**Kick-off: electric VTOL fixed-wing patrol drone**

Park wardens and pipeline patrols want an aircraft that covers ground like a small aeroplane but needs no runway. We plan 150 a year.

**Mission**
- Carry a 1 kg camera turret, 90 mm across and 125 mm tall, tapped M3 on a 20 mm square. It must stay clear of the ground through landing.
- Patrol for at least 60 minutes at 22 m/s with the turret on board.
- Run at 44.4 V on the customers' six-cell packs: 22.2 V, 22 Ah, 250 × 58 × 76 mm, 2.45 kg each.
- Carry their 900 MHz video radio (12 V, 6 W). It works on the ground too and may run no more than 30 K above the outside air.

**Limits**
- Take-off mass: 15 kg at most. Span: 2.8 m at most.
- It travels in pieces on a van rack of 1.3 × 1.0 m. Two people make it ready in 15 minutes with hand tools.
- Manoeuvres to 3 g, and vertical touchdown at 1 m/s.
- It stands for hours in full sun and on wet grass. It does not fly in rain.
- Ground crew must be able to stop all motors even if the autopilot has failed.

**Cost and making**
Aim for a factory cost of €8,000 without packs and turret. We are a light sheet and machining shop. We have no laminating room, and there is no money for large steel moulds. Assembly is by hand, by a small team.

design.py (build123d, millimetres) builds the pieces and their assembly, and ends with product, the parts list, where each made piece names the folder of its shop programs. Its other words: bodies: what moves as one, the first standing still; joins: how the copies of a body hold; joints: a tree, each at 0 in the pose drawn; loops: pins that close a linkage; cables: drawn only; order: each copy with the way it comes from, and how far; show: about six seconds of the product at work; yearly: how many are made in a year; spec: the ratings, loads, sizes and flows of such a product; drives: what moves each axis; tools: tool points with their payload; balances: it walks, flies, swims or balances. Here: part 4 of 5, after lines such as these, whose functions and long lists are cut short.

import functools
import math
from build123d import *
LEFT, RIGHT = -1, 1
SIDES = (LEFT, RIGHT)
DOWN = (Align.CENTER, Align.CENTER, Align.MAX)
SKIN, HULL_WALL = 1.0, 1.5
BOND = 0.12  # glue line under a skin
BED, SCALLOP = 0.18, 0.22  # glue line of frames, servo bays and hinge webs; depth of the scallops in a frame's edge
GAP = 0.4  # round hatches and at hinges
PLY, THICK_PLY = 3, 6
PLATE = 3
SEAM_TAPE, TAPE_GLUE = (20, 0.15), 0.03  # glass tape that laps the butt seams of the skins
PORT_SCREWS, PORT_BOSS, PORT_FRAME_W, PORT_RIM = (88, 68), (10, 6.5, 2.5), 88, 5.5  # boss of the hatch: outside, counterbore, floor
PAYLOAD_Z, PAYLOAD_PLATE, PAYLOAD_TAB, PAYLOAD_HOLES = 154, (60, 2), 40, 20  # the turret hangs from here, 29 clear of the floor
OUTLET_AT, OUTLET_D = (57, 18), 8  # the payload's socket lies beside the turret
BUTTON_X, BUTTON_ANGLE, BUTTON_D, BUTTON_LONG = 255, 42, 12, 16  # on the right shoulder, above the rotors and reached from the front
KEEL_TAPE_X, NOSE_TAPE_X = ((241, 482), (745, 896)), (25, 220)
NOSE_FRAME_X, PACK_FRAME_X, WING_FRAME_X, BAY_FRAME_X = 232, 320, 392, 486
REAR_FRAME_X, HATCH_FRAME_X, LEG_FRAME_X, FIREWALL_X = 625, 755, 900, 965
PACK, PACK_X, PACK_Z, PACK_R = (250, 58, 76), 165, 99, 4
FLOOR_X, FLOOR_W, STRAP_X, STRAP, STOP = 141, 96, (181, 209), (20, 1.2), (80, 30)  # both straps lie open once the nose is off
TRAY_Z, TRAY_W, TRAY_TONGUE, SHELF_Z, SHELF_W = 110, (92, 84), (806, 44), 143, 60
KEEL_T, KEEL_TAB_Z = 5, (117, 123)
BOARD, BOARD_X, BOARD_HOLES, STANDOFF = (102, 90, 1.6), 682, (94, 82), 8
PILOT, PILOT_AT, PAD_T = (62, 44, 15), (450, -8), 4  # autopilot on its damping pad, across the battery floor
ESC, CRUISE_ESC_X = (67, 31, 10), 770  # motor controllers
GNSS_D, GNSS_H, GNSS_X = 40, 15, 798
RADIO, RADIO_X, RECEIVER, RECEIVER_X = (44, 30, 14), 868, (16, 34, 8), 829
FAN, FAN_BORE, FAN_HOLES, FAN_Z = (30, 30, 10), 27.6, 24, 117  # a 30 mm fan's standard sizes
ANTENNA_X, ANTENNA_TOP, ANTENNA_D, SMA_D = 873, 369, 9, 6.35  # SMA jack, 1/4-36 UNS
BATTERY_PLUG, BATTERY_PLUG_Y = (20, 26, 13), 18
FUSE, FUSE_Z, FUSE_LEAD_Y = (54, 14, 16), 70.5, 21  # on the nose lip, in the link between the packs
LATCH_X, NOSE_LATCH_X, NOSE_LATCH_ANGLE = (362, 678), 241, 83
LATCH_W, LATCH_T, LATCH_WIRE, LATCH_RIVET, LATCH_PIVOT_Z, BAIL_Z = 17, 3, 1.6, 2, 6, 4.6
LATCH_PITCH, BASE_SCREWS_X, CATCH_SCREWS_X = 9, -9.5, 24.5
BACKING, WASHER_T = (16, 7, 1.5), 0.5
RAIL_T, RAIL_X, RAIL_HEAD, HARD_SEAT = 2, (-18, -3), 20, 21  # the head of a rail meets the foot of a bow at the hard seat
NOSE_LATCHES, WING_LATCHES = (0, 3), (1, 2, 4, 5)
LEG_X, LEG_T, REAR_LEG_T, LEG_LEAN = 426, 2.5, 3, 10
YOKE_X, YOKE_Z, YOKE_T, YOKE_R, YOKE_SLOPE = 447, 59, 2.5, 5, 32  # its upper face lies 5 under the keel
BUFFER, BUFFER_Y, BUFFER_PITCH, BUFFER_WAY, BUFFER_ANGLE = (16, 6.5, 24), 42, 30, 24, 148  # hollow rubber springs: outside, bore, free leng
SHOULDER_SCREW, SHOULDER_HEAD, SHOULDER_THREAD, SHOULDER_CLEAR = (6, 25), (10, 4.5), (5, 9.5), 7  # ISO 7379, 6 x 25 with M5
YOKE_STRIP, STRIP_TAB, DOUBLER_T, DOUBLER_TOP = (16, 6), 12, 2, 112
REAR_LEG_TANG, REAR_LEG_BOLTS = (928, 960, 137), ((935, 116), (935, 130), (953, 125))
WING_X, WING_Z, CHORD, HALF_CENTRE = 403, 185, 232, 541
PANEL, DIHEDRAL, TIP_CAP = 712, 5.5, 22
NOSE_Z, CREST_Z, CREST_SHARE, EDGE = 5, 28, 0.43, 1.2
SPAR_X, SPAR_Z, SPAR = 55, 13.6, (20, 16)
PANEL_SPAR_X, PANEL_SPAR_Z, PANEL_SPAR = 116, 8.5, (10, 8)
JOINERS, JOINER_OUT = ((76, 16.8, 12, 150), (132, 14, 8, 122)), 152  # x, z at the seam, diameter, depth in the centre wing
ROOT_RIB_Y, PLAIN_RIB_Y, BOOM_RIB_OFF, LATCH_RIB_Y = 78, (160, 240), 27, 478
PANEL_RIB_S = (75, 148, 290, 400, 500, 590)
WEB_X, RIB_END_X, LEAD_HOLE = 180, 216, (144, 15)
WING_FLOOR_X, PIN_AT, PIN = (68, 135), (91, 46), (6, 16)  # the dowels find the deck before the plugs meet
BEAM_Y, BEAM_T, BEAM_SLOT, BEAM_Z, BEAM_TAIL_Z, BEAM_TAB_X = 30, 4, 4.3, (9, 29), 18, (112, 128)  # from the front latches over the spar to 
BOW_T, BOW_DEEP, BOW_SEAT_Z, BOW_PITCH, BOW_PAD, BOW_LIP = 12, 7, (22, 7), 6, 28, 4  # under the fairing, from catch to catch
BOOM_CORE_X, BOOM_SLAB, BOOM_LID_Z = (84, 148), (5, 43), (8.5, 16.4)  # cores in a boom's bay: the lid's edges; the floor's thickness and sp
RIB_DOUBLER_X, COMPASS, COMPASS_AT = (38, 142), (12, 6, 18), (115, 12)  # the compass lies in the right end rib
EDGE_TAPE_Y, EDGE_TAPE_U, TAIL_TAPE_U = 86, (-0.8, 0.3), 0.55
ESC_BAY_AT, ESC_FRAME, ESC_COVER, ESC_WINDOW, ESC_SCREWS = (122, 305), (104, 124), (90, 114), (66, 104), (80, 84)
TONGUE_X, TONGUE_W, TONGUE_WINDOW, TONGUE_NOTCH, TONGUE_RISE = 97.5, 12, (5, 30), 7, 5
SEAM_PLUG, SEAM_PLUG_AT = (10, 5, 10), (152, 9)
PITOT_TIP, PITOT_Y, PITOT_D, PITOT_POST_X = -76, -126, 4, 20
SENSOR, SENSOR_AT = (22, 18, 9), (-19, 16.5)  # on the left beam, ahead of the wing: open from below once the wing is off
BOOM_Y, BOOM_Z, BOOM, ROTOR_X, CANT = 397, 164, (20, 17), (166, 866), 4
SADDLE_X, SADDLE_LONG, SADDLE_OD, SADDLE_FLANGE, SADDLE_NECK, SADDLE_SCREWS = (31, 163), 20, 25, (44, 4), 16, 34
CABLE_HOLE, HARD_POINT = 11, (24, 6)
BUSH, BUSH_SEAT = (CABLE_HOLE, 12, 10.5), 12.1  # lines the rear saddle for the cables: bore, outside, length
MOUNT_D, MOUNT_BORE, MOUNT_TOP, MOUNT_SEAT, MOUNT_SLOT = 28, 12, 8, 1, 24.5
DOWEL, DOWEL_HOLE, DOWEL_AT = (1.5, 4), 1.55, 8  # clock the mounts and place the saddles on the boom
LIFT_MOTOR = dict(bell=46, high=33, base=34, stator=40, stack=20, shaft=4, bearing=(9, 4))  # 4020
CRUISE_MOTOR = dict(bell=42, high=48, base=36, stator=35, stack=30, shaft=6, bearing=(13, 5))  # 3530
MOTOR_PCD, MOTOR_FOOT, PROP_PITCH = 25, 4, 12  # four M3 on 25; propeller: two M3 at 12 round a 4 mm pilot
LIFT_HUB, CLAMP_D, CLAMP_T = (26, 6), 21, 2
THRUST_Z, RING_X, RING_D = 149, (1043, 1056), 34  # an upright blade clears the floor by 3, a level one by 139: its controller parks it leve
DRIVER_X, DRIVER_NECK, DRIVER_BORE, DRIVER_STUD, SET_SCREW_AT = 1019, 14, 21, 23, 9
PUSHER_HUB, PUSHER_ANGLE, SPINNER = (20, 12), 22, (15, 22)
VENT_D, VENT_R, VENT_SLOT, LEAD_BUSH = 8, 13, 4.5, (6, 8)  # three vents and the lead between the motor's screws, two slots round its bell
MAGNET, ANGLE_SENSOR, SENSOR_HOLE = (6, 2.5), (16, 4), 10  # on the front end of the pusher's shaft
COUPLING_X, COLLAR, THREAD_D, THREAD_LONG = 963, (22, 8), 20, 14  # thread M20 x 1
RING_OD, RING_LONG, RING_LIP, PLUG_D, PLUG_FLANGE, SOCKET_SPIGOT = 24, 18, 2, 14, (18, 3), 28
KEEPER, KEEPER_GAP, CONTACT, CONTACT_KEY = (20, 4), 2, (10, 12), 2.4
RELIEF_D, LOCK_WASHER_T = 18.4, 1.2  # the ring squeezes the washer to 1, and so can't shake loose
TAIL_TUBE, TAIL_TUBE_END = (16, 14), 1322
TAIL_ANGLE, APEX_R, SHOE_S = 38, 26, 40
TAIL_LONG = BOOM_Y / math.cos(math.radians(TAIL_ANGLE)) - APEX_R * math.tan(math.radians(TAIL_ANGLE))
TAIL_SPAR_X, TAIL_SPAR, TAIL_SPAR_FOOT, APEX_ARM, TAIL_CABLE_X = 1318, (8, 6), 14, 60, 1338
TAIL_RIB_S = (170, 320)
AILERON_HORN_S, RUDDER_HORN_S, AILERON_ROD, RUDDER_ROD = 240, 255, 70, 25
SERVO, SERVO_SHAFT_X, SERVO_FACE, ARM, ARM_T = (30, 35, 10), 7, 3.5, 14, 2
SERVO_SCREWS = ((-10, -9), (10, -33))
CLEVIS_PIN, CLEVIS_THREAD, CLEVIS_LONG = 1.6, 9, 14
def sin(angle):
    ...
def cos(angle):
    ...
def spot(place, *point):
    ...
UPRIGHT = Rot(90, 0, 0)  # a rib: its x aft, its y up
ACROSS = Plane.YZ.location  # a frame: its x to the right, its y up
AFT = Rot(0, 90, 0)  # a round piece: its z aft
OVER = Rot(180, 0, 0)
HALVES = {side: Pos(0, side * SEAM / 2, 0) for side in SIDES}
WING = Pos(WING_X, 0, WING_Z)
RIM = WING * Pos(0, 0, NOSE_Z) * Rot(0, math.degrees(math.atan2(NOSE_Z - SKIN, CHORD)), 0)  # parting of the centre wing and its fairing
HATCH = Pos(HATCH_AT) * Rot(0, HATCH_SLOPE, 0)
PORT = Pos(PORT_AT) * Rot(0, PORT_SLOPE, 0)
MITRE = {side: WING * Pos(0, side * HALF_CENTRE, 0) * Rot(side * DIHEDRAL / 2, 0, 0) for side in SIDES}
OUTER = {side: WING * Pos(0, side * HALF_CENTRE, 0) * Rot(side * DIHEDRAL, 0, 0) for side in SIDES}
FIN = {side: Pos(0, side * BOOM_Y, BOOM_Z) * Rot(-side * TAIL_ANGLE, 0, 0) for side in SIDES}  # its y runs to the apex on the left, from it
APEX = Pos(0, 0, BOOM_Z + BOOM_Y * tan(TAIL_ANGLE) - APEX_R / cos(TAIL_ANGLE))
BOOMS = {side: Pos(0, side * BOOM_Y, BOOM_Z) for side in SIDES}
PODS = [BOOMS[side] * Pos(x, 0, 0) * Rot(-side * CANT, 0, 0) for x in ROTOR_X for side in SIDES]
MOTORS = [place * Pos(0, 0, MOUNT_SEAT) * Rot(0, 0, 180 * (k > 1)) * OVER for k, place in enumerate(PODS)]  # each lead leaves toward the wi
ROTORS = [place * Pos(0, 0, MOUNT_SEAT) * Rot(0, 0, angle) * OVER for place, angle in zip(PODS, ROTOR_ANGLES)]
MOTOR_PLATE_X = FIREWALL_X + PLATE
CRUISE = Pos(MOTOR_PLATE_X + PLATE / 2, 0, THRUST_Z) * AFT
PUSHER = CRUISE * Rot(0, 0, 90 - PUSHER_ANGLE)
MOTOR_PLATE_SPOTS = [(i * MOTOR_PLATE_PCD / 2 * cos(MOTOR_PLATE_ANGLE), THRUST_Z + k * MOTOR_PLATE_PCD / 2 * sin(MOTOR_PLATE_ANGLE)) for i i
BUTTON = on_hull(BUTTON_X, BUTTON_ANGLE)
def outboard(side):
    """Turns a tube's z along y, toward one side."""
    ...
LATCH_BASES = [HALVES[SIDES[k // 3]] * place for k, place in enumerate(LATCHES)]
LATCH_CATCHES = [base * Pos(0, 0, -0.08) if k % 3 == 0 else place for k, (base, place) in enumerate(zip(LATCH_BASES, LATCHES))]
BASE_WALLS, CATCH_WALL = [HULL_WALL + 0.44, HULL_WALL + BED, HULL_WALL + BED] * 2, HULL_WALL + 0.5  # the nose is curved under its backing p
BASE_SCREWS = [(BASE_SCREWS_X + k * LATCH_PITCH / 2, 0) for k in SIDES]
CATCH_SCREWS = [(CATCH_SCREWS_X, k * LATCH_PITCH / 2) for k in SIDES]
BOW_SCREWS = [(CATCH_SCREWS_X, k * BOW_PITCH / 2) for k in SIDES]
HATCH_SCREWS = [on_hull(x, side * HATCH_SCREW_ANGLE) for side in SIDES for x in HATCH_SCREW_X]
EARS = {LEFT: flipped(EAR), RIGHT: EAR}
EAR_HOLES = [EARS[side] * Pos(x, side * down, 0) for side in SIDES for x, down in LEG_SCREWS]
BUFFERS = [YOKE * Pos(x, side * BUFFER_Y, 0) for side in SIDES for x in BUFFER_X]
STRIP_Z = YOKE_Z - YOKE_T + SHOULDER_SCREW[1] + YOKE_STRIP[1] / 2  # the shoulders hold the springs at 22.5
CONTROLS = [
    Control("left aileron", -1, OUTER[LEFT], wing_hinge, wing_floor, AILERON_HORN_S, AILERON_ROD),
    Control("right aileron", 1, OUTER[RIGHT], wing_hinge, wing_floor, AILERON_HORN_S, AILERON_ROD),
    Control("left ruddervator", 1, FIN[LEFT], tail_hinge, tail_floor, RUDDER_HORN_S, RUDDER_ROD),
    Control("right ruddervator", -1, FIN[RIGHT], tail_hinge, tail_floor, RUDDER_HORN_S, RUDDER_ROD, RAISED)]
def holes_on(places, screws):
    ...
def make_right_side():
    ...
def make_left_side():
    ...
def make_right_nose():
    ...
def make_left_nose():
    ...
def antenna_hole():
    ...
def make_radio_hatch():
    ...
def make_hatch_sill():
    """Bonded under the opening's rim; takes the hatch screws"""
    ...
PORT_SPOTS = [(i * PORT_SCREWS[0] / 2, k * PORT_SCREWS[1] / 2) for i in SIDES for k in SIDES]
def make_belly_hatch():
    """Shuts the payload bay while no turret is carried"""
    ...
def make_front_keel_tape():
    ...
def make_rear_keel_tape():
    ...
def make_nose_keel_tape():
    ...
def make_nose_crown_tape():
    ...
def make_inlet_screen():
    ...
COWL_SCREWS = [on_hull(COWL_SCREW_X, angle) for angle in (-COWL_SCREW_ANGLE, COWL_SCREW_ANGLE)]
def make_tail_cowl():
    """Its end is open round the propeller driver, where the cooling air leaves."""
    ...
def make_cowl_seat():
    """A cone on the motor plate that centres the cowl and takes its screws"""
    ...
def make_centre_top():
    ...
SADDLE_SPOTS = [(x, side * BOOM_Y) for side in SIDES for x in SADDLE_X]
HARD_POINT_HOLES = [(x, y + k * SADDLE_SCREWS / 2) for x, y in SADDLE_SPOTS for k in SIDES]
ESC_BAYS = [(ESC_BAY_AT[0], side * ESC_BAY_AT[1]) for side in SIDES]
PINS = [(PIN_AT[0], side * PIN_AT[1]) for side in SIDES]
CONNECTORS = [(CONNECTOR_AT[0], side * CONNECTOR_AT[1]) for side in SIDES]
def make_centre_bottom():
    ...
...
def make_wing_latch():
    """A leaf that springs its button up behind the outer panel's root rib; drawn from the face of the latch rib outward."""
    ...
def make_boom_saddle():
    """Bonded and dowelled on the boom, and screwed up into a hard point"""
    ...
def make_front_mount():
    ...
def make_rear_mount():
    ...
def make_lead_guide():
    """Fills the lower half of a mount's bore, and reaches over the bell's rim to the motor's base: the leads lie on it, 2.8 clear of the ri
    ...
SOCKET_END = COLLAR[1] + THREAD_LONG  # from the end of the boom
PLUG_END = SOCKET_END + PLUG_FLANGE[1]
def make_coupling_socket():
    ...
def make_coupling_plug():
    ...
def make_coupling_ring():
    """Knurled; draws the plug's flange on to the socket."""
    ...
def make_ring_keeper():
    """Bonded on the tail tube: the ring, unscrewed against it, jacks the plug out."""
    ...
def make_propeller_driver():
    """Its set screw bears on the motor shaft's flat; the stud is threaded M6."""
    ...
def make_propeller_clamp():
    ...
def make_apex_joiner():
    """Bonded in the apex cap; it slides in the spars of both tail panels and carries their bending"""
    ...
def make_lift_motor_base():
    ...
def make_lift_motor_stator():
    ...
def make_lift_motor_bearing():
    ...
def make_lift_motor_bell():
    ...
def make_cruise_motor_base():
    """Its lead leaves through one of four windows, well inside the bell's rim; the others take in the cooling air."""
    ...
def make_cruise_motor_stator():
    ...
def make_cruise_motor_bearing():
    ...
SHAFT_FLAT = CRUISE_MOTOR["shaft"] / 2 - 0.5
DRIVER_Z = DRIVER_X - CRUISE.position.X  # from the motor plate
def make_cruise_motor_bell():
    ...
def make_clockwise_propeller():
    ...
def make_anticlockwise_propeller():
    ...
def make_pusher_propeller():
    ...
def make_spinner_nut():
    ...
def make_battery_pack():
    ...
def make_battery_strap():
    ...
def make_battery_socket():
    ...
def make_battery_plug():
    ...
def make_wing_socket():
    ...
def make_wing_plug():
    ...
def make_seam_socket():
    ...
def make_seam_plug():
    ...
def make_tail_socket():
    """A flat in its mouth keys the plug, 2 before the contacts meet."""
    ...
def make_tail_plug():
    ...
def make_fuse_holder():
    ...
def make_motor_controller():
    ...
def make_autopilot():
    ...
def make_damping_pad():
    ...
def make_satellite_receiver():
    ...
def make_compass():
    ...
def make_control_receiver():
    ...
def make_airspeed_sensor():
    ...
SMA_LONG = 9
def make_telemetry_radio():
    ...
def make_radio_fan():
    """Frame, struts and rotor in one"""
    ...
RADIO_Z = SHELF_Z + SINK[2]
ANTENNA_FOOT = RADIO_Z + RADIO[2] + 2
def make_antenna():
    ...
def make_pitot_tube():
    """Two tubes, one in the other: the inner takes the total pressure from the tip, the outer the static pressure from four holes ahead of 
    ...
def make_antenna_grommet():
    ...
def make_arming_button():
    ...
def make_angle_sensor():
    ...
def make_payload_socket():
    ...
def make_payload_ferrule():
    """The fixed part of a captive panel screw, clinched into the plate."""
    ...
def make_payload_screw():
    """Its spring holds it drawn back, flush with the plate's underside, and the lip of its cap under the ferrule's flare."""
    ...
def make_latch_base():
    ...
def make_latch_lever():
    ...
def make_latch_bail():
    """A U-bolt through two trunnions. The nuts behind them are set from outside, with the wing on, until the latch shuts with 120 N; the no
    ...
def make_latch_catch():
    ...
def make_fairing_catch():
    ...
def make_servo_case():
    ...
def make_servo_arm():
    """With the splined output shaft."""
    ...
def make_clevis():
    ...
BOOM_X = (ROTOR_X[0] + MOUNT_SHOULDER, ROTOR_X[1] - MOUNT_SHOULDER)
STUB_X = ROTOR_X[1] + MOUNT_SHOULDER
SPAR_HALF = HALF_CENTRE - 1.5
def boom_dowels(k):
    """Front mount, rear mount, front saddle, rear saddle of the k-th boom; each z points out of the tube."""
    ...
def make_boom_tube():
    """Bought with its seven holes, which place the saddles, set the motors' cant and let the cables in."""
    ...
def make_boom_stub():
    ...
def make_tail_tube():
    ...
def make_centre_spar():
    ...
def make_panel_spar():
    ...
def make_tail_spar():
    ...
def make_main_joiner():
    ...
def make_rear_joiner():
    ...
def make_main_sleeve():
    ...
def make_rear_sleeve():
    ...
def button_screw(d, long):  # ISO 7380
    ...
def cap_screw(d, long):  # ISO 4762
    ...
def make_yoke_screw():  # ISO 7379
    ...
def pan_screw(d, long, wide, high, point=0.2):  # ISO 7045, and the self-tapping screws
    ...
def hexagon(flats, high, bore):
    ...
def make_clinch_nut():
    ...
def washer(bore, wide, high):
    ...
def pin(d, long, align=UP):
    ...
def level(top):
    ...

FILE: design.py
def centre_bays(y):
    return [WING * Pos(0, side * y, 0) for side in SIDES]


def centre_ribs(*stations):
    return [WING * Pos(0, side * y, 0) * UPRIGHT for side in SIDES for y in stations]


def panel_ribs(s):
    return [OUTER[side] * Pos(0, side * s, 0) * UPRIGHT for side in SIDES]


def tail_ribs(s):
    return [FIN[side] * Pos(0, -side * s, 0) * UPRIGHT for side in SIDES]


def spanwise(side):
    """Stands a web's x along y, toward one side."""
    return Rot(0, 0, 90 - 90 * side) * ACROSS


def joiners(k, start):
    x, z, _, deep = JOINERS[k]
    return [MITRE[side] * Pos(x, side * (start - deep), z / cos(DIHEDRAL / 2)) * outboard(side) for side in SIDES]


def hinge_webs(controls):
    return [control.frame * Pos(-GAP - PLY / 2, 0, 0) * spanwise(control.hand) for control in controls]


BASE_BACKS = [LATCH_BASES[k] * Pos(0, 0, -BASE_WALLS[k] - BACKING[2]) for k in NOSE_LATCHES]
CATCH_BACKS = [LATCH_CATCHES[k] * Pos(0, 0, -CATCH_WALL - BACKING[2]) for k in NOSE_LATCHES]
BACKINGS = [*(place * Pos(BASE_SCREWS_X, 0, BACKING[2] / 2) for place in BASE_BACKS), *(place * Pos(CATCH_SCREWS_X, 0, BACKING[2] / 2) * Rot(0, 0, 90) for place in CATCH_BACKS)]
LATCH_SCREWS = [place * OVER for place in (*holes_on(BASE_BACKS, BASE_SCREWS), *holes_on(CATCH_BACKS, CATCH_SCREWS))]
RAIL_BOLTS = [place * Pos(0, 0, -RAIL_T / 2) * OVER for place in holes_on(RAILS, BASE_SCREWS)]
HANDED_RAILS = [place * OVER if k < 2 else place for k, place in enumerate(RAILS)]  # the left ones are the right ones turned over
FAIRING_CATCHES = [LATCH_CATCHES[k] for k in WING_LATCHES]
BOW_BOLTS = [place * Pos(0, 0, LATCH_T) for place in holes_on(FAIRING_CATCHES, BOW_SCREWS)]
YOKE_SCREWS = [place * Pos(0, 0, -YOKE_T) * OVER for place in BUFFERS]
LEGS = [EARS[side] * Pos(0, 0, LEG_T / 2) * (OVER if side == LEFT else Location()) for side in SIDES]
LEG_BOLTS = [place * Pos(0, 0, LEG_T) for place in EAR_HOLES]
KEEL_BOLTS = [Pos(x, REAR_LEG_T / 2, z) * outboard(RIGHT) for x, z in REAR_LEG_BOLTS]
PORT_BOLTS = [PORT * Pos(x, y, -PORT_BOSS[2]) * OVER for x, y in PORT_SPOTS]
MOTOR_PLATE_BOLTS = [Pos(CRUISE.position.X, y, z) * AFT for y, z in MOTOR_PLATE_SPOTS]
CLINCH_NUTS = [*(PORT * Pos(x, y, PLATE) for x, y in PORT_SPOTS), *(place * Pos(0, 0, -2 * PLATE) * OVER for place in MOTOR_PLATE_BOLTS)]
PAYLOAD_SCREWS = [PAYLOAD * Pos(x, y, PAYLOAD_PLATE[1]) for x, y in PAYLOAD_SPOTS]
OUTLET, ARMING = PAYLOAD * Pos(*OUTLET_AT, 0), HALVES[RIGHT] * BUTTON
PILOT_SEAT = Pos(*PILOT_AT, PACK_Z) * Rot(0, 0, 90)
SENSOR_SEAT = WING * Pos(SENSOR_AT[0], -BEAM_Y - BEAM_T / 2, SENSOR_AT[1]) * UPRIGHT
POSTS = [Pos(BOARD_X + x, y, TRAY_Z) for x, y in BOARD_POSTS]
BOARD_TOP = TRAY_Z + STANDOFF + BOARD[2]
BOARD_SCREWS = [*(place * Pos(0, 0, -PLY) * OVER for place in POSTS), *(place * Pos(0, 0, BOARD_TOP - TRAY_Z) for place in POSTS)]
PACKS = [Pos(PACK_X, side * (PACK[1] + 1) / 2, PACK_Z) for side in SIDES]
PLUG_Z, FUSE_X = PACK_Z - PLY - BATTERY_PLUG[2] / 2, NOSE_LIP_X - THICK_PLY / 2 - FUSE[2]
BATTERY_PLUGS = [Plane((FLOOR_X, side * BATTERY_PLUG_Y, PLUG_Z), x_dir=(0, 1, 0), z_dir=(-1, 0, 0)).location for side in SIDES]
WING_PLUGS = [WING * Pos(x, y, 0) for x, y in CONNECTORS]
SEAM_PLUGS = [MITRE[side] * Pos(SEAM_PLUG_AT[0], -side * GAP / 2, SEAM_PLUG_AT[1]) * outboard(side) for side in SIDES]
COMPASS_SEAT = MITRE[RIGHT] * Pos(COMPASS_AT[0], -GAP / 2, COMPASS_AT[1]) * outboard(LEFT)
TONGUES = [WING * Pos(TONGUE_X, side * (LATCH_RIB_Y + PLY / 2), 0) * spanwise(side) for side in SIDES]
TONGUE_BOLTS = [WING * Pos(x, side * (LATCH_RIB_Y - PLY / 2 - WASHER_T), z) * outboard(-side) for side in SIDES for x, z in TONGUE_SCREWS]
BAYS = [WING * Pos(x, y, 0) for x, y in ESC_BAYS]
LIFT_ESCS = [bay * Pos(k * (ESC[1] + 1) / 2, 0, FLOOR_TOP) * Rot(0, 0, 90) for bay in BAYS for k in SIDES]
BAY_SCREWS = [bay * Pos(i * ESC_SCREWS[0] / 2, k * ESC_SCREWS[1] / 2, BOND) * OVER for bay in BAYS for i in SIDES for k in SIDES]
SADDLES = [BOOMS[side] * Pos(WING_X + x, 0, 0) for side in SIDES for x in SADDLE_X]
SADDLE_BOLTS = [WING * Pos(x, y, -SADDLE_FLANGE[1]) * OVER for x, y in HARD_POINT_HOLES]
BOOM_DOWELS = [*boom_dowels(0), *boom_dowels(1)]
GUIDES = [PODS[k + i] * Rot(0, 0, turn) for k in range(2) for i, turn in ((0, 0), (2, 180), (2, 0))]  # the tail's lead passes the rear motor on both sides
MOTOR_SPOTS = [(MOTOR_PCD / 2 * cos(angle), MOTOR_PCD / 2 * sin(angle)) for angle in range(45, 360, 90)]
MOTOR_BOLTS = holes_on([place * Pos(0, 0, MOUNT_TOP) for place in PODS], MOTOR_SPOTS)
CRUISE_BOLTS = [place * OVER for place in holes_on([CRUISE * Pos(0, 0, -PLATE)], MOTOR_SPOTS)]
HUBS = [place * Pos(0, 0, LIFT_MOTOR["high"]) for place in ROTORS]
HUB_BOLTS = [hub * Pos(k * PROP_PITCH / 2, 0, LIFT_HUB[1] + CLAMP_T) for hub in HUBS for k in SIDES]
DRIVER = PUSHER * Pos(0, 0, DRIVER_Z)
SET_SCREW = DRIVER * Pos(SHAFT_FLAT + 4, 0, SET_SCREW_AT) * AFT
PUSHER_SEAT = DRIVER * Pos(0, 0, RING_X[1] - DRIVER_X)
COUPLINGS = [BOOMS[side] * Pos(COUPLING_X, 0, 0) * AFT for side in SIDES]
COVER_BOLTS = [control.from_below(x, y) for control in CONTROLS for x, y in COVER_SPOTS]
SERVO_BOLTS = [control.from_below(x, y) for control in CONTROLS for x, y in SERVO_SCREWS]
CLEVISES = [place for control in CONTROLS for place in (control.rod, control.rod * Pos(control.link, 0, 0) * Rot(0, 0, 180))]
RODS = [control.rod * Pos(CLEVIS_THREAD, 0, 0) * AFT * OVER for control in CONTROLS]
TAIL_CORES = [FIN[LEFT] * TAIL_FLOOR, FIN[RIGHT] * OVER * TAIL_FLOOR]


def bearing_seats(place, size):
    return [place * Pos(0, 0, z) for z in (1, size["high"] - 5 - size["bearing"][1])]


if __name__ == "__main__":
    tapping_screw, latch_screw = pan_screw(2.2, 6.5, 4.2, 1.8, 1.5), button_screw(2.5, 6)
    short_screw, motor_screw, small_washer = button_screw(3, 6), cap_screw(3, 10), washer(2.7, 6, WASHER_T)
    plastics_screw, plate_screw = pan_screw(2.2, 9.5, 4.2, 1.8, 1.5), button_screw(3, 8)
    assembly = Compound(children=[
        HALVES[LEFT] * make_left_side(),  # Left side-1
        HALVES[RIGHT] * make_right_side(),  # Right side-1
        HALVES[LEFT] * make_left_nose(),  # Left nose-1
        HALVES[RIGHT] * make_right_nose(),  # Right nose-1
        Location() * make_front_keel_tape(),  # Front keel tape-1
        Location() * make_rear_keel_tape(),  # Rear keel tape-1
        Location() * make_nose_keel_tape(),  # Nose keel tape-1
        Location() * make_nose_crown_tape(),  # Nose crown tape-1
        Location() * make_inlet_screen(),  # Inlet screen-1
        HATCH * make_radio_hatch(),  # Radio hatch-1
        HATCH * make_hatch_sill(),  # Hatch sill-1
        *[place * plastics_screw for place in HATCH_SCREWS],  # Hatch screw
        Location() * make_tail_cowl(),  # Tail cowl-1
        Location() * make_cowl_seat(),  # Cowl seat-1
        *[place * plastics_screw for place in COWL_SCREWS],  # Cowl screw
        station(NOSE_LIP_X) * make_nose_lip(),  # Nose lip-1
        station(NOSE_FRAME_X) * make_nose_frame(),  # Nose frame-1
        station(PACK_FRAME_X) * make_pack_frame(),  # Pack frame-1
        station(WING_FRAME_X) * make_wing_frame(),  # Wing frame-1
        station(BAY_FRAME_X) * make_bay_frame(),  # Bay frame-1
        station(REAR_FRAME_X) * make_rear_frame(),  # Rear frame-1
        station(HATCH_FRAME_X) * make_hatch_frame(),  # Hatch frame-1
        station(LEG_FRAME_X) * make_leg_frame(),  # Leg frame-1
        station(FIREWALL_X) * make_firewall(),  # Firewall-1
        station(MOTOR_PLATE_X) * make_motor_plate(),  # Motor plate-1
        *[place * plate_screw for place in MOTOR_PLATE_BOLTS],  # Motor plate screw
        Pos(MOTOR_PLATE_X - PLATE / 2, *MOTOR_LEAD) * AFT * washer(*LEAD_BUSH, PLATE),  # Firewall bush-1
        level(PACK_Z) * make_battery_floor(),  # Battery floor-1
        Pos(0, 0, PACK_Z) * station(STOP_X) * make_battery_stop(),  # Battery stop-1
        level(TRAY_Z) * make_avionics_tray(),  # Avionics tray-1
        level(SHELF_Z) * make_radio_shelf(),  # Radio shelf-1
        level(WING_Z) * make_wing_deck(),  # Wing deck-1
        Pos(0, -(REAR_LEG_T + KEEL_T) / 2, 0) * UPRIGHT * make_keel(),  # Keel-1
        PORT * Pos(0, 0, PLATE / 2) * make_payload_frame(),  # Payload frame-1
        PAYLOAD * Pos(0, 0, PAYLOAD_PLATE[1] / 2) * make_payload_plate(),  # Payload plate-1
        *[place * make_payload_ferrule() for place in PAYLOAD_SCREWS],  # Payload ferrule
        *[place * make_payload_screw() for place in PAYLOAD_SCREWS],  # Payload screw
        *[place * make_clinch_nut() for place in CLINCH_NUTS],  # Clinch nut
        PORT * make_belly_hatch(),  # Belly hatch-1
        *[place * plate_screw for place in PORT_BOLTS],  # Belly hatch screw
        ARMING * make_arming_button(),  # Arming button-1
        ARMING * Pos(0, 0, -HULL_WALL - 0.6) * OVER * hexagon(14, 3, BUTTON_D),  # Arming button nut-1
        OUTLET * OVER * make_payload_socket(),  # Payload socket-1
        OUTLET * Pos(0, 0, PAYLOAD_PLATE[1]) * hexagon(10, 2.5, OUTLET_D),  # Payload socket nut-1
        Location() * make_leg_yoke(),  # Leg yoke-1
        *[station(x) * make_frame_doubler() for x in DOUBLER_X],  # Frame doubler
        *[Pos(0, side * BUFFER_Y, STRIP_Z) * make_yoke_strip() for side in SIDES],  # Yoke strip
        *[place * washer(BUFFER[1], BUFFER[0], BUFFER[2]) for place in BUFFERS],  # Rubber spring
        *[place * make_yoke_screw() for place in YOKE_SCREWS],  # Yoke screw
        *[place * make_front_leg() for place in LEGS],  # Front leg
        *[place * button_screw(4, 6) for place in LEG_BOLTS],  # Leg screw
        UPRIGHT * make_rear_leg(),  # Rear leg-1
        *[place * plate_screw for place in KEEL_BOLTS],  # Keel screw

        *[place * make_latch_base() for place in LATCH_BASES],  # Latch base
        *[place * make_latch_lever() for place in LATCH_BASES],  # Latch lever
        *[place * make_latch_bail() for place in LATCH_BASES],  # Latch bail
        *[LATCH_CATCHES[k] * make_latch_catch() for k in NOSE_LATCHES],  # Latch catch
        *[place * make_backing_plate() for place in BACKINGS],  # Backing plate
        *[place * latch_screw for place in LATCH_SCREWS],  # Latch screw
        *[place * make_front_rail() for place in HANDED_RAILS[::2]],  # Front rail
        *[place * make_rear_rail() for place in HANDED_RAILS[1::2]],  # Rear rail
        *[place * button_screw(2.5, 8) for place in RAIL_BOLTS],  # Rail screw
        *[place * make_fairing_catch() for place in FAIRING_CATCHES],  # Fairing catch
        *[place * button_screw(2.5, 10) for place in BOW_BOLTS],  # Bow screw
        *[place * make_battery_pack() for place in PACKS],  # Battery pack
        *[Pos(x, 0, 0) * make_battery_strap() for x in STRAP_X],  # Battery strap
        *[place * make_battery_socket() for place in BATTERY_PLUGS],  # Battery socket
        *[place * make_battery_plug() for place in BATTERY_PLUGS],  # Battery plug
        Pos(0, 0, FUSE_Z) * station(FUSE_X) * make_fuse_holder(),  # Fuse holder-1
        Pos(BOARD_X, 0, TRAY_Z + STANDOFF) * make_power_board(),  # Power board-1
        *[place * hexagon(5.5, STANDOFF, 3) for place in POSTS],  # Standoff
        *[place * short_screw for place in BOARD_SCREWS],  # Board screw
        PILOT_SEAT * make_damping_pad(),  # Damping pad-1
        PILOT_SEAT * Pos(0, 0, PAD_T) * make_autopilot(),  # Autopilot-1
        Pos(CRUISE_ESC_X, 0, TRAY_Z) * make_motor_controller(),  # Cruise controller-1
        Pos(GNSS_X, 0, SHELF_Z) * make_satellite_receiver(),  # Satellite receiver-1
        Pos(RECEIVER_X, 0, SHELF_Z) * make_control_receiver(),  # Control receiver-1
        FAN_SEAT_AT * make_fan_seat(),  # Fan seat-1
        FAN_SEAT_AT * make_radio_fan(),  # Radio fan-1
        *[FAN_SEAT_AT * Pos(x, y, FAN[2]) * pan_screw(2.9, 16, 5.5, 2.4, 2) for x, y in FAN_SPOTS[::3]],  # Fan screw
        Pos(RADIO_X, 0, SHELF_Z) * make_heat_sink(),  # Heat sink-1
        Pos(RADIO_X, 0, RADIO_Z) * make_telemetry_radio(),  # Telemetry radio-1
        Pos(ANTENNA_X, 0, ANTENNA_FOOT) * make_antenna(),  # Antenna-1
        HATCH * antenna_hole() * make_antenna_grommet(),  # Antenna grommet-1
        *[place * make_wing_socket() for place in WING_PLUGS],  # Wing socket
        CRUISE * make_cruise_motor_base(),  # Cruise motor base-1
        CRUISE * make_cruise_motor_stator(),  # Cruise motor stator-1
        *[place * make_cruise_motor_bearing() for place in bearing_seats(CRUISE, CRUISE_MOTOR)],  # Cruise motor bearing
        PUSHER * make_cruise_motor_bell(),  # Cruise motor bell-1
        PUSHER * Pos(0, 0, 1) * pin(*MAGNET, DOWN),  # Shaft magnet-1
        CRUISE * Pos(0, 0, -PLATE) * make_angle_sensor(),  # Angle sensor-1
        *[place * short_screw for place in CRUISE_BOLTS],  # Cruise motor screw
        DRIVER * make_propeller_driver(),  # Propeller driver-1
        SET_SCREW * pin(3, 4, DOWN),  # Set screw-1
        PUSHER_SEAT * make_pusher_propeller(),  # Pusher propeller-1
        PUSHER_SEAT * Pos(0, 0, PUSHER_HUB[1]) * washer(6.4, 12, 1.6),  # Pusher washer-1
        PUSHER_SEAT * Pos(0, 0, PUSHER_HUB[1] + 1.6) * make_spinner_nut(),  # Spinner nut-1
        RIM * make_centre_top(),  # Centre top-1
        WING * make_centre_bottom(),  # Centre bottom-1
        WING * make_left_centre_tape(),  # Left centre tape-1
        WING * make_right_centre_tape(),  # Right centre tape-1
        WING * Pos(SPAR_X, -SPAR_HALF, SPAR_Z) * outboard(RIGHT) * make_centre_spar(),  # Centre spar-1
        *[place * make_root_rib() for place in centre_ribs(ROOT_RIB_Y)],  # Root rib
        *[place * make_plain_rib() for place in centre_ribs(*PLAIN_RIB_Y)],  # Plain rib
        *[place * make_boom_rib() for place in centre_ribs(*BOOM_RIB_Y)],  # Boom rib
        *[place * make_latch_rib() for place in centre_ribs(LATCH_RIB_Y)],  # Latch rib
        *[MITRE[side] * Pos(0, -side * END_RIB, 0) * UPRIGHT * make_end_rib() for side in SIDES],  # End rib
        *[MITRE[side] * Pos(0, -side * RIB_DOUBLER, 0) * UPRIGHT * make_end_rib_doubler() for side in SIDES],  # End rib doubler
        COMPASS_SEAT * make_compass(),  # Compass-1
        *[WING * Pos(WEB_X, 0, 0) * spanwise(side) * make_centre_web() for side in SIDES],  # Centre web
        *[place * make_spar_anchor() for place in centre_bays(BOOM_Y)],  # Spar anchor
        WING * make_left_root_core(),  # Left root core-1
        WING * make_right_root_core(),  # Right root core-1
        *[place * make_plain_core() for place in centre_bays(PLAIN_BAY_Y)],  # Plain core
        *[place * make_nose_core() for place in centre_bays(ESC_BAY_AT[1])],  # Nose core
        *[place * make_controller_core() for place in centre_bays(ESC_BAY_AT[1])],  # Controller core
        *[place * make_boom_nose_core() for place in centre_bays(BOOM_Y)],  # Boom nose core
        *[place * make_boom_lid_core() for place in centre_bays(BOOM_Y)],  # Boom lid core
        *[place * Pos(0, 0, FLOOR_TOP + BOOM_SLAB[0] / 2) * make_boom_floor_core() for place in centre_bays(BOOM_Y)],  # Boom floor core
        *[WING * Pos(0, side * y, 0) * make_sleeve_core() for side in SIDES for y in SLEEVE_BAYS_Y],  # Sleeve core
        *[place * make_main_sleeve() for place in joiners(0, 0)],  # Main sleeve
        *[place * make_rear_sleeve() for place in joiners(1, 0)],  # Rear sleeve
        WING * Pos(0, 0, FLOOR_TOP + THICK_PLY / 2) * make_wing_floor(),  # Wing floor-1
        *[place * make_fairing_beam() for place in centre_ribs(BEAM_Y)],  # Fairing beam
        station(LATCH_X[0]) * make_fairing_bow(),  # Fairing bow-1
        station(LATCH_X[1]) * make_rear_bow(),  # Rear bow-1
        *[WING * Pos(x, y, FLOOR_TOP + THICK_PLY - PIN[1]) * pin(*PIN) for x, y in PINS],  # Wing dowel
        *[place * make_wing_plug() for place in WING_PLUGS],  # Wing plug
        *[WING * Pos(x, y, FLOOR_TOP + HARD_POINT[1] / 2) * make_hard_point() for x, y in SADDLE_SPOTS],  # Hard point
        *[place * make_wing_latch() for place in TONGUES],  # Wing latch
        *[place * OVER * small_washer for place in TONGUE_BOLTS],  # Wing latch washer
        *[place * button_screw(2.5, 8) for place in TONGUE_BOLTS],  # Wing latch screw
        *[place * make_seam_socket() for place in SEAM_PLUGS],  # Seam socket
        WING * Pos(PITOT_TIP, PITOT_Y, NOSE_Z) * AFT * make_pitot_tube(),  # Pitot tube-1
        WING * Pos(PITOT_POST_X, PITOT_Y, 0) * ACROSS * make_pitot_post(),  # Pitot post-1
        SENSOR_SEAT * make_airspeed_sensor(),  # Airspeed sensor-1
        *[bay * Pos(0, 0, FLOOR_TOP + THICK_PLY / 2) * make_controller_frame() for bay in BAYS],  # Controller frame
        *[bay * Pos(0, 0, BOND + SKIN / 2) * make_controller_cover() for bay in BAYS],  # Controller cover
        *[place * make_motor_controller() for place in LIFT_ESCS],  # Lift controller
        *[place * tapping_screw for place in BAY_SCREWS],  # Controller cover screw
        *[BOOMS[side] * Pos(BOOM_X[0], 0, 0) * AFT * make_boom_tube() for side in SIDES],  # Boom tube
        *[BOOMS[side] * Pos(STUB_X, 0, 0) * AFT * make_boom_stub() for side in SIDES],  # Boom stub
        *[place * make_boom_saddle() for place in SADDLES],  # Boom saddle
        *[WING * Pos(x, y, -BUSH[2] - 0.1) * washer(*BUSH) for x, y in SADDLE_SPOTS[1::2]],  # Cable bush
        *[place * cap_screw(4, 12) for place in SADDLE_BOLTS],  # Saddle screw
        *[place * make_front_mount() for place in PODS[:2]],  # Front mount
        *[place * make_rear_mount() for place in PODS[2:]],  # Rear mount
        *[place * pin(*DOWEL) for place in BOOM_DOWELS],  # Boom dowel
        *[place * make_lead_guide() for place in GUIDES],  # Lead guide
        *[place * make_front_pod() for place in PODS[:2]],  # Front pod
        *[place * make_rear_pod() for place in PODS[2:]],  # Rear pod
        *[place * make_lift_motor_base() for place in MOTORS],  # Lift motor base
        *[place * make_lift_motor_stator() for place in MOTORS],  # Lift motor stator
        *[place * make_lift_motor_bearing() for place in [seat for place in MOTORS for seat in bearing_seats(place, LIFT_MOTOR)]],  # Lift motor bearing
        *[place * make_lift_motor_bell() for place in ROTORS],  # Lift motor bell
        *[place * motor_screw for place in MOTOR_BOLTS],  # Lift motor screw
        *[place * make_clockwise_propeller() for place in HUBS[::3]],  # Clockwise propeller
        *[place * make_anticlockwise_propeller() for place in HUBS[1:3]],  # Anticlockwise propeller
        *[hub * Pos(0, 0, LIFT_HUB[1] + CLAMP_T / 2) * make_propeller_clamp() for hub in HUBS],  # Propeller clamp
        *[place * cap_screw(3, 12) for place in HUB_BOLTS],  # Propeller screw
        *[place * make_coupling_socket() for place in COUPLINGS],  # Coupling socket
        *[place * Pos(0, 0, COLLAR[1]) * washer(RELIEF_D, COLLAR[0], LOCK_WASHER_T) for place in COUPLINGS],  # Coupling washer
        *[place * make_tail_socket() for place in COUPLINGS],  # Tail socket
        *[place * make_coupling_plug() for place in COUPLINGS],  # Coupling plug
        *[place * make_tail_plug() for place in COUPLINGS],  # Tail plug
        *[place * make_coupling_ring() for place in COUPLINGS],  # Coupling ring
        *[place * Pos(0, 0, PLUG_END + RING_LIP + KEEPER_GAP) * make_ring_keeper() for place in COUPLINGS],  # Ring keeper
        *[place * Pos(0, 0, PLUG_END) * make_tail_tube() for place in COUPLINGS],  # Tail tube
        OUTER[LEFT] * make_left_panel_top(),  # Left panel top-1
        OUTER[RIGHT] * make_right_panel_top(),  # Right panel top-1
        OUTER[LEFT] * make_left_panel_bottom(),  # Left panel bottom-1
        OUTER[RIGHT] * make_right_panel_bottom(),  # Right panel bottom-1
        OUTER[LEFT] * make_left_panel_tape(),  # Left panel tape-1
        OUTER[RIGHT] * make_right_panel_tape(),  # Right panel tape-1
        OUTER[LEFT] * make_left_seam_core(),  # Left seam core-1
        OUTER[RIGHT] * make_right_seam_core(),  # Right seam core-1
        OUTER[LEFT] * make_left_core_a(),  # Left core A-1
        OUTER[RIGHT] * make_right_core_a(),  # Right core A-1
        OUTER[LEFT] * make_left_core_b(),  # Left core B-1
        OUTER[RIGHT] * make_right_core_b(),  # Right core B-1
        OUTER[LEFT] * make_left_core_c(),  # Left core C-1
        OUTER[RIGHT] * make_right_core_c(),  # Right core C-1
        OUTER[LEFT] * make_left_core_d(),  # Left core D-1
        OUTER[RIGHT] * make_right_core_d(),  # Right core D-1
        OUTER[LEFT] * make_left_tip(),  # Left tip-1
        OUTER[RIGHT] * make_right_tip(),  # Right tip-1
        *[OUTER[side] * Pos(PANEL_SPAR_X, side, PANEL_SPAR_Z) * outboard(side) * make_panel_spar() for side in SIDES],  # Panel spar
        *[MITRE[side] * Pos(0, side * END_RIB, 0) * UPRIGHT * make_panel_root_rib() for side in SIDES],  # Panel root rib
        *[place * make_panel_rib_1() for place in panel_ribs(PANEL_RIB_S[0])],  # Panel rib A
        *[place * make_panel_rib_2() for place in panel_ribs(PANEL_RIB_S[1])],  # Panel rib B
        *[place * make_panel_rib_3() for place in panel_ribs(PANEL_RIB_S[2])],  # Panel rib C
        *[place * make_panel_rib_4() for place in panel_ribs(PANEL_RIB_S[3])],  # Panel rib D
        *[place * make_panel_rib_5() for place in panel_ribs(PANEL_RIB_S[4])],  # Panel rib E
        *[place * make_panel_rib_6() for place in panel_ribs(PANEL_RIB_S[5])],  # Panel rib F
        *[place * make_tip_rib() for place in panel_ribs(TIP_RIB_S)],  # Tip rib
        *[place * make_panel_web() for place in hinge_webs(CONTROLS[:2])],  # Panel web
        *[place * make_main_joiner() for place in joiners(0, 1)],  # Main joiner
        *[place * make_rear_joiner() for place in joiners(1, 1)],  # Rear joiner
        *[place * make_seam_plug() for place in SEAM_PLUGS],  # Seam plug
        FIN[LEFT] * make_left_tail_top(),  # Left tail top-1
        FIN[RIGHT] * make_right_tail_top(),  # Right tail top-1
        FIN[LEFT] * make_left_tail_bottom(),  # Left tail bottom-1
        FIN[RIGHT] * make_right_tail_bottom(),  # Right tail bottom-1
        *[place * make_tail_edge_tape() for place in [FIN[LEFT], FIN[RIGHT] * OVER]],  # Tail edge tape
        *[place * make_tail_core_a() for place in TAIL_CORES],  # Tail core A
        *[place * make_tail_core_b() for place in TAIL_CORES],  # Tail core B
        *[place * make_tail_core_c() for place in TAIL_CORES],  # Tail core C
        *[place * make_tail_shoe() for place in [FIN[LEFT], FIN[RIGHT] * OVER]],  # Tail shoe
        *[FIN[side] * Pos(TAIL_SPAR_X, -side * TAIL_SPAR_FOOT, 0) * outboard(-side) * make_tail_spar() for side in SIDES],  # Tail spar
        *[place * make_tail_root_rib() for place in tail_ribs(TAIL_ROOT_S)],  # Tail root rib
        *[place * make_tail_rib_1() for place in tail_ribs(TAIL_RIB_S[0])],  # Tail rib A
        *[place * make_tail_rib_2() for place in tail_ribs(TAIL_RIB_S[1])],  # Tail rib B
        *[place * make_tail_end_rib() for place in tail_ribs(TAIL_END_S)],  # Tail end rib
        *[place * make_tail_web() for place in hinge_webs(CONTROLS[2:])],  # Tail web
        APEX * Pos(TAIL_SPAR_X, 0, 0) * make_apex_joiner(),  # Apex joiner-1
        APEX * make_apex_cap(),  # Apex cap-1
        CONTROLS[0].surface * make_left_aileron(),  # Left aileron-1
        CONTROLS[1].surface * make_right_aileron(),  # Right aileron-1
        CONTROLS[2].surface * make_left_ruddervator(),  # Left ruddervator-1
        CONTROLS[3].surface * make_right_ruddervator(),  # Right ruddervator-1
        CONTROLS[0].frame * make_left_aileron_tape(),  # Left aileron hinge-1
        CONTROLS[1].frame * make_right_aileron_tape(),  # Right aileron hinge-1
        CONTROLS[2].frame * make_left_tail_tape(),  # Left ruddervator hinge-1
        CONTROLS[3].frame * make_right_tail_tape(),  # Right ruddervator hinge-1
        *[control.surface * UPRIGHT * make_control_horn() for control in CONTROLS],  # Control horn
        *[control.in_bay(SKIN + BED + THICK_PLY / 2) * make_servo_frame() for control in CONTROLS],  # Servo frame
        *[control.in_bay(BED + SKIN / 2) * make_servo_cover() for control in CONTROLS],  # Servo cover
        *[control.in_bay(SKIN + BED + SERVO[2] / 2) * make_servo_case() for control in CONTROLS],  # Servo case
        *[control.arm * make_servo_arm() for control in CONTROLS],  # Servo arm
        *[place * pan_screw(2, 5, 4, 1.6) for place in SERVO_BOLTS],  # Servo screw
        *[place * tapping_screw for place in COVER_BOLTS],  # Servo cover screw
        *[place * pin(2, AILERON_ROD, DOWN) for place in RODS[:2]],  # Aileron rod
        *[place * pin(2, RUDDER_ROD, DOWN) for place in RODS[2:]],  # Ruddervator rod
        *[place * make_clevis() for place in CLEVISES],  # Clevis
        *[place * Pos(CLEVIS_LONG, 0, 0) * AFT * hexagon(4, 1.6, 2) for place in CLEVISES],  # Rod nut
        *[place * UPRIGHT * pin(CLEVIS_PIN, 5, Align.CENTER) for place in CLEVISES],  # Clevis pin
    ])


# ---------------------------------------------------------------- pieces

HULL_FINISH, WING_FINISH, TAIL_FINISH = "#262e37", "#3b4651", "#2a3643"
BRIGHT = "anodised aluminium"  # undyed; on what stands in the weather or is bonded to carbon


def made(material, finish, *names, **words):
    return {name: {"folder": name.lower().replace(" ", "_"), "material": material, "finish": finish, **words} for name in names}


def standard(size, *names):
    return {name: {"bought": size, "finish": "stainless steel"} for name in names}


def unit(what, material, finish, grams, **words):
    return {"bought": what, "material": material, "finish": finish, "grams": grams, **words}


def tube(size, long, layup="roll-wrapped", holes=""):
    grams = math.pi / 4 * (size[0] ** 2 - size[1] ** 2) * long * 0.00155
    return unit(f"{layup} carbon tube {size[0]} x {size[1]}, cut to {long:.0f}{holes}", "carbon fibre", "#15181c plastic", round(grams, 1))


def boom_drilling():
    """The tube's maker drills it in one chucking on a dividing head; places are from the front end."""
    front, rear = (WING_X + x - BOOM_X[0] for x in SADDLE_X)
    return (f" and drilled to order in one setting, within 0.1 and 0.3 deg: d{CABLE_HOLE} at {rear} on top; d{DOWEL_HOLE} at {front} and {rear} underneath;"
            f" d{DOWEL_HOLE} at {DOWEL_AT} and {BOOM_X[1] - BOOM_X[0] - DOWEL_AT} on both sides, {CANT} deg below level")


def tape(long, finish):
    return unit(f"glass tape in epoxy, {SEAM_TAPE[1]} thick, cut to {long:.0f}", "glass fabric", finish + " plastic", round(long * SEAM_TAPE[0] * SEAM_TAPE[1] * 0.002, 1), flexible=True)


def bow_threads(k):
    return [tapped(2.5, 0.45, spot(place, x, y, 0), spot(place, x, y, -BOW_DEEP)) for place in bow_feet(k) for x, y in BOW_SCREWS]


def tapped(d, pitch, start, end, male=False):
    return {"male": male, "d": d, "pitch": pitch, "from": list(start), "to": list(end)}


def tapped_through(d, pitch, spots, low, high):
    return [tapped(d, pitch, (x, y, high), (x, y, low)) for x, y in spots]


LIFT_UNIT, CRUISE_UNIT = "brushless outrunner motor 4020, 200 KV, 12S, 1200 W", "brushless outrunner motor 3530, 280 KV, 12S, 1200 W"
SERVO_UNIT, LATCH_UNIT = "wing servo 10 mm, coreless, steel gears, 8.4 V, 0.7 N m", "adjustable toggle latch 50 x 17, threaded bail, safety catch, tapped M2.5, stainless, 400 N"
CLEVIS_UNIT, BUTTON_UNIT = "clevis M2 with locking pin 1.6", "sealed latching arming button, barrel M12 x 0.75, 2 A"
OUTLET_UNIT, CAPTIVE_UNIT = "sealed panel socket, barrel M8 x 0.5, 8 contacts, 1.5 A", "self-clinching captive panel screw M3, sprung, stainless"
HINGE = unit("aramid hinge tape 12 x 0.3", "aramid fabric", WING_FINISH + " plastic", 2.5, flexible=True)

PIECES = {
    **made("ASA", HULL_FINISH + " plastic", "Left side", "Right side", "Left nose", "Right nose", "Radio hatch", "Hatch sill", "Tail cowl", "Cowl seat", "Front pod", "Rear pod",
           "Belly hatch", "Lead guide", "Spar anchor", "Fan seat"),
    **made("ASA", WING_FINISH + " plastic", "Centre top", "Centre bottom", "Left panel top", "Right panel top", "Left panel bottom", "Right panel bottom", "Left tip", "Right tip"),
    **made("ASA", TAIL_FINISH + " plastic", "Left tail top", "Right tail top", "Left tail bottom", "Right tail bottom", "Tail shoe", "Apex cap"),
    **made("cedar", WING_FINISH + " paint", "Left aileron", "Right aileron"),
    **made("cedar", TAIL_FINISH + " paint", "Left ruddervator", "Right ruddervator"),
    **made("plywood", "birch", "Nose lip", "Nose frame", "Pack frame", "Wing frame", "Bay frame", "Rear frame", "Hatch frame", "Leg frame", "Battery floor", "Battery stop",
           "Avionics tray", "Radio shelf", "Wing deck", "Root rib", "Plain rib", "Boom rib", "Latch rib", "End rib", "Centre web", "Wing floor", "Pitot post",
           "Controller frame", "Panel root rib", *(f"Panel rib {letter}" for letter in "ABCDEF"), "Tip rib", "Panel web", "Tail root rib", "Tail rib A", "Tail rib B",
           "Tail end rib", "Tail web", "Servo frame"),

    **made("foam", "white foam", "Left root core", "Right root core", "Plain core", "Nose core", "Controller core",  # rigid, closed-cell core foam
           "Boom nose core", "Boom lid core", "Boom floor core", "Sleeve core", "Left seam core", "Right seam core",
           *(f"{place} core {letter}" for place, letters in (("Left", "ABCD"), ("Right", "ABCD"), ("Tail", "ABC")) for letter in letters)),
    **made("aluminium 6061-T6", "aluminium", "Firewall", "Motor plate", "Payload frame", "Backing plate", "Front rail", "Rear rail", "Frame doubler"),
    **made("aluminium 6061-T6", "aluminium", "Keel", threads=tapped_through(3, 0.5, REAR_LEG_BOLTS, -KEEL_T / 2, KEEL_T / 2)),
    **made("aluminium 6061-T6", "aluminium", "Fairing bow", threads=bow_threads(0)),
    **made("aluminium 6061-T6", "aluminium", "Rear bow", threads=bow_threads(1)),
    **made("aluminium 6061-T6", BRIGHT, "Apex joiner", "Coupling plug", "Ring keeper", "Fairing beam", "End rib doubler"),
    **made("aluminium 7075-T6", "aluminium", "Yoke strip", threads=tapped_through(5, 0.8, STRIP_HOLES, -YOKE_STRIP[1] / 2, YOKE_STRIP[1] / 2)),
    **made("aluminium 6061-T6", "aluminium", "Hard point", threads=tapped_through(4, 0.7, [(0, k * SADDLE_SCREWS / 2) for k in SIDES], -HARD_POINT[1] / 2, HARD_POINT[1] / 2)),
    **made("aluminium 6061-T6", BRIGHT, "Coupling socket", threads=[tapped(THREAD_D, 1, (0, 0, SOCKET_END), (0, 0, COLLAR[1] + 2), True)]),
    **made("aluminium 6061-T6", BRIGHT, "Coupling ring", threads=[tapped(THREAD_D, 1, (0, 0, PLUG_END + RING_LIP - RING_LONG), (0, 0, PLUG_END - 2.5))]),
    **made("aluminium 6061-T6", "black anodised", "Payload plate", "Boom saddle", "Propeller clamp", "Control horn", "Controller cover", "Servo cover"),
    **made("aluminium 6063-T6", "black anodised", "Heat sink"),
    **made("alloy steel 42CrMo4", "black zinc flake", "Leg yoke", threads=[tapped(4, 0.7, place.position, spot(place, 0, 0, -YOKE_T)) for place in EAR_HOLES]),
    **made("aluminium 7075-T6", "black anodised", "Front mount", "Rear mount", "Front leg", "Rear leg"),
    **made("aluminium 7075-T6", BRIGHT, "Wing latch"),
    **made("aluminium 7075-T6", BRIGHT, "Propeller driver",
           threads=[tapped(6, 1, (0, 0, RING_X[1] - DRIVER_X + DRIVER_STUD), (0, 0, RING_X[1] - DRIVER_X + PUSHER_HUB[1] - 2), True)]),
    **made("FR4", "green", "Power board"),
    **standard("TAPPING 2.2x6.5", "Controller cover screw", "Servo cover screw"),
    **standard("TAPPING 2.9x16", "Fan screw"),
    **standard("TAPPING 2.2x9.5", "Hatch screw", "Cowl screw"),
    **standard("ISO7380 M2.5x6", "Latch screw"),
    **standard("ISO7380 M2.5x8", "Wing latch screw", "Rail screw"),
    **standard("ISO7380 M2.5x10", "Bow screw"),
    **standard("ISO7380 M3x6", "Board screw", "Cruise motor screw"),
    **standard("ISO7380 M3x8", "Belly hatch screw", "Motor plate screw", "Keel screw"),
    **standard("ISO7380 M4x6", "Leg screw"),
    **standard("ISO4762 M3x10", "Lift motor screw"),
    **standard("ISO4762 M3x12", "Propeller screw"),
    **standard("ISO4762 M4x12", "Saddle screw"),
    **standard("ISO7045 M2x5", "Servo screw"),
    **standard("ISO4026 M3x4", "Set screw"),
    **standard("ISO4032 M2", "Rod nut"),
    **standard("ISO7089 M2.5", "Wing latch washer"),
    **standard("ISO7089 M6", "Pusher washer"),
    **standard("CLINCH M3", "Clinch nut"),
    **standard(f"ISO2338 {PIN[0]}x{PIN[1]}", "Wing dowel"),
    **standard(f"ISO2338 {DOWEL[0]}x{DOWEL[1]}", "Boom dowel"),
    **standard(f"ROD M2x{AILERON_ROD}", "Aileron rod"),
    **standard(f"ROD M2x{RUDDER_ROD}", "Ruddervator rod"),
    "Standoff": unit("brass board spacer M3 x 8, tapped through", "brass", "brass", 1.4,
                     threads=[tapped(3, 0.5, (0, 0, 0), (0, 0, STANDOFF))]),
    "Yoke screw": unit("shoulder screw ISO 7379, 6 x 25, M5, stainless", "stainless steel 304", "stainless steel", 9.5,
                       threads=[tapped(5, 0.8, (0, 0, -SHOULDER_SCREW[1] - SHOULDER_THREAD[1]), (0, 0, -SHOULDER_SCREW[1]), True)]),
    "Rubber spring": unit("hollow rubber spring 16 x 6.5 x 24, CR 70 Shore A", "CR rubber", "black rubber", 5),
    "Cable bush": unit("nylon cable bush 12 x 11", "PA6", "black plastic", 0.2),
    "Firewall bush": unit("nylon cable bush 8 x 6", "PA6", "black plastic", 0.08),
    "Coupling washer": unit("NBR washer 22 x 18.4 x 1.2", "NBR rubber", "black rubber", 0.17),
    "Antenna grommet": unit("EPDM grommet 9 x 12 x 2.5", "EPDM rubber", "black rubber", 0.5),
    "Inlet screen": unit("woven stainless wire, 1 mm mesh, cut to 58 x 60", "stainless steel 304", "stainless steel", 3, flexible=True),
    "Front keel tape": tape(KEEL_TAPE_X[0][1] - KEEL_TAPE_X[0][0], HULL_FINISH),
    "Rear keel tape": tape(KEEL_TAPE_X[1][1] - KEEL_TAPE_X[1][0], HULL_FINISH),
    **{f"Nose {seam} tape": tape(NOSE_TAPE_X[1] - NOSE_TAPE_X[0], HULL_FINISH) for seam in ("keel", "crown")},
    **{f"{side} {part} tape": tape(long, WING_FINISH) for side in ("Left", "Right") for part, long in (("centre", HALF_CENTRE - EDGE_TAPE_Y), ("panel", SKIN_END))},
    "Tail edge tape": tape(TAIL_LONG - SHOE_S, TAIL_FINISH),
    "Boom tube": tube(BOOM, BOOM_X[1] - BOOM_X[0], holes=boom_drilling()),
    "Boom stub": tube(BOOM, COUPLING_X - STUB_X),
    "Tail tube": tube(TAIL_TUBE, TAIL_TUBE_END - COUPLING_X - PLUG_END),
    "Centre spar": tube(SPAR, 2 * SPAR_HALF, "half lengthwise, half 45 degree"),  # with the skins 310 N m2 in torsion: a full pitch command twists a side by 0.9 degrees
    "Panel spar": tube(PANEL_SPAR, PANEL_RIB_S[-1] + PLY - 1),
    "Tail spar": tube(TAIL_SPAR, TAIL_LONG - TAIL_SPAR_FOOT),
    **{f"{name} joiner": tube((d, d - 2), deep - 1 + JOINER_OUT) for name, (_, _, d, deep) in zip(("Main", "Rear"), JOINERS)},
    **{f"{name} sleeve": tube((d + 2, d), deep) for name, (_, _, d, deep) in zip(("Main", "Rear"), JOINERS)},
    "Lift motor base": unit(LIFT_UNIT, "aluminium 7075", "black anodised", 16, threads=tapped_through(3, 0.5, MOTOR_SPOTS, MOTOR_FOOT, 0)),
    "Lift motor stator": unit(LIFT_UNIT, "copper on silicon steel", "copper", 124),
    "Lift motor bearing": unit(LIFT_UNIT, "bearing steel", "steel", 1.2),
    "Lift motor bell": unit(LIFT_UNIT, "aluminium and steel", "black anodised", 76,
                            threads=tapped_through(3, 0.5, [(k * PROP_PITCH / 2, 0) for k in SIDES], LIFT_MOTOR["high"] - 4.4, LIFT_MOTOR["high"])),
    "Cruise motor base": unit(CRUISE_UNIT, "aluminium 7075", "black anodised", 22, threads=tapped_through(3, 0.5, MOTOR_SPOTS, MOTOR_FOOT, 0)),
    "Cruise motor stator": unit(CRUISE_UNIT, "copper on silicon steel", "copper", 135),
    "Cruise motor bearing": unit(CRUISE_UNIT, "bearing steel", "steel", 2.7),
    "Cruise motor bell": unit(CRUISE_UNIT, "aluminium and steel", "black anodised", 112),
    "Clockwise propeller": unit("carbon propeller 18.5 x 6.3, clockwise", "carbon fibre", "#3b434b plastic", 34),
    "Anticlockwise propeller": unit("carbon propeller 18.5 x 6.3, anticlockwise", "carbon fibre", "#3b434b plastic", 34),
    "Pusher propeller": unit("carbon pusher propeller 11.5 x 8", "carbon fibre", "#2b3035 plastic", 21),
    "Spinner nut": unit("spinner nut M6", "aluminium", "black anodised", 6, threads=[tapped(6, 1, (0, 0, 0), (0, 0, 12))]),
    "Lift controller": unit("brushless speed controller 12S, 40 A", "aluminium", "black anodised", 42),
    "Cruise controller": unit("brushless speed controller 12S, 40 A, with angle input and propeller parking", "aluminium", "black anodised", 46),
    "Shaft magnet": unit("neodymium magnet 6 x 2.5, magnetised across", "neodymium", "nickel", 0.5),
    "Angle sensor": unit("potted magnetic angle sensor 16 x 4, 12 bit, 5 V", "epoxy", "black plastic", 2),
    "Battery pack": unit("lithium battery pack 6S, 22.2 V, 22 Ah, with protection board and thermistor", "lithium cells", "#30353b plastic", 2450),
    "Battery strap": unit("hook-and-loop strap 20 x 450", "webbing", "black fabric", 8, flexible=True),
    "Battery socket": unit("anti-spark battery connector, 150 A, fixed half", "PA6", "yellow plastic", 14),
    "Battery plug": unit("anti-spark battery connector, 150 A, cable half", "PA6", "yellow plastic", 16),
    "Fuse holder": unit("covered holder with bolt-down fuse 58 V, 150 A", "PA6", "black plastic", 24),
    "Wing socket": unit("floating connector, 2 x 60 A and 9 signal contacts, socket", "PA6", "black plastic", 7),
    "Wing plug": unit("floating connector, 2 x 60 A and 9 signal contacts, plug", "PA6", "black plastic", 8),
    "Seam socket": unit("keyed servo connector, 3 contacts, socket", "PA6", "black plastic", 0.8),
    "Seam plug": unit("keyed servo connector, 3 contacts, plug that floats 0.5 in its shell", "PA6", "black plastic", 0.8),
    "Tail socket": unit("keyed round connector insert 10 mm, 4 contacts, socket", "PA6", "black plastic", 1.5),
    "Tail plug": unit("keyed round connector insert 10 mm, 4 contacts, plug", "PA6", "black plastic", 1.8),
    "Autopilot": unit("autopilot with inertial sensors, barometer and 14 outputs, 5 V 2.5 W", "aluminium", "grey anodised", 60),
    "Damping pad": unit("self-adhesive damping foam 4 mm", "foam", "grey foam", 1),
    "Satellite receiver": unit("satellite receiver, 5 V 0.5 W", "ABS", "black plastic", 26),
    "Compass": unit("potted three-axis compass, CAN, 5 V 0.2 W", "epoxy", "black plastic", 3),
    "Control receiver": unit("radio control receiver 2.4 GHz with switch output, 5 V 0.5 W", "ABS", "black plastic", 7),
    "Telemetry radio": unit("telemetry and video radio 900 MHz, serial and Ethernet, with SMA jack and fan socket, 12 V 6 W", "aluminium", "aluminium", 34,
                            threads=[tapped(SMA_D, 0.706, (ANTENNA_X - RADIO_X, 0, RADIO[2] + SMA_LONG), (ANTENNA_X - RADIO_X, 0, RADIO[2]), True)]),
    "Radio fan": unit("fan 30 x 10, 12 V 0.8 W, 7 m3/h", "PBT", "black plastic", 8),
    "Antenna": unit("whip antenna 900 MHz, SMA", "TPU", "black plastic", 16, threads=[tapped(SMA_D, 0.706, (0, 0, 0), (0, 0, SMA_LONG - 2))]),
    "Airspeed sensor": unit("differential pressure sensor with two hose ports, I2C, 5 V", "ABS", "black plastic", 5),
    "Pitot tube": unit("pitot-static tube 4 mm", "aluminium", "aluminium", 4),
    "Arming button": unit(BUTTON_UNIT, "stainless steel 304", "stainless steel", 5.8, threads=[tapped(BUTTON_D, 0.75, (0, 0, 0), (0, 0, -12), True)]),
    "Arming button nut": unit(BUTTON_UNIT, "nickel brass", "nickel", 1.1, threads=[tapped(BUTTON_D, 0.75, (0, 0, 0), (0, 0, 3))]),
    "Payload socket": unit(OUTLET_UNIT, "nickel brass", "nickel", 3, threads=[tapped(OUTLET_D, 0.5, (0, 0, 0), (0, 0, -10), True)]),
    "Payload socket nut": unit(OUTLET_UNIT, "nickel brass", "nickel", 0.8, threads=[tapped(OUTLET_D, 0.5, (0, 0, 0), (0, 0, 2.5))]),
    "Payload ferrule": unit(CAPTIVE_UNIT, "stainless steel 304", "stainless steel", 1),
    "Payload screw": unit(CAPTIVE_UNIT, "aluminium and stainless steel", "stainless steel", 1.5),
    "Latch base": unit(LATCH_UNIT, "stainless steel 304", "stainless steel", 4.5, threads=tapped_through(2.5, 0.45, BASE_SCREWS, LATCH_T, 0)),
    "Latch lever": unit(LATCH_UNIT, "stainless steel 304", "stainless steel", 4),
    "Latch bail": unit(LATCH_UNIT, "stainless steel 304", "stainless steel", 1.6),
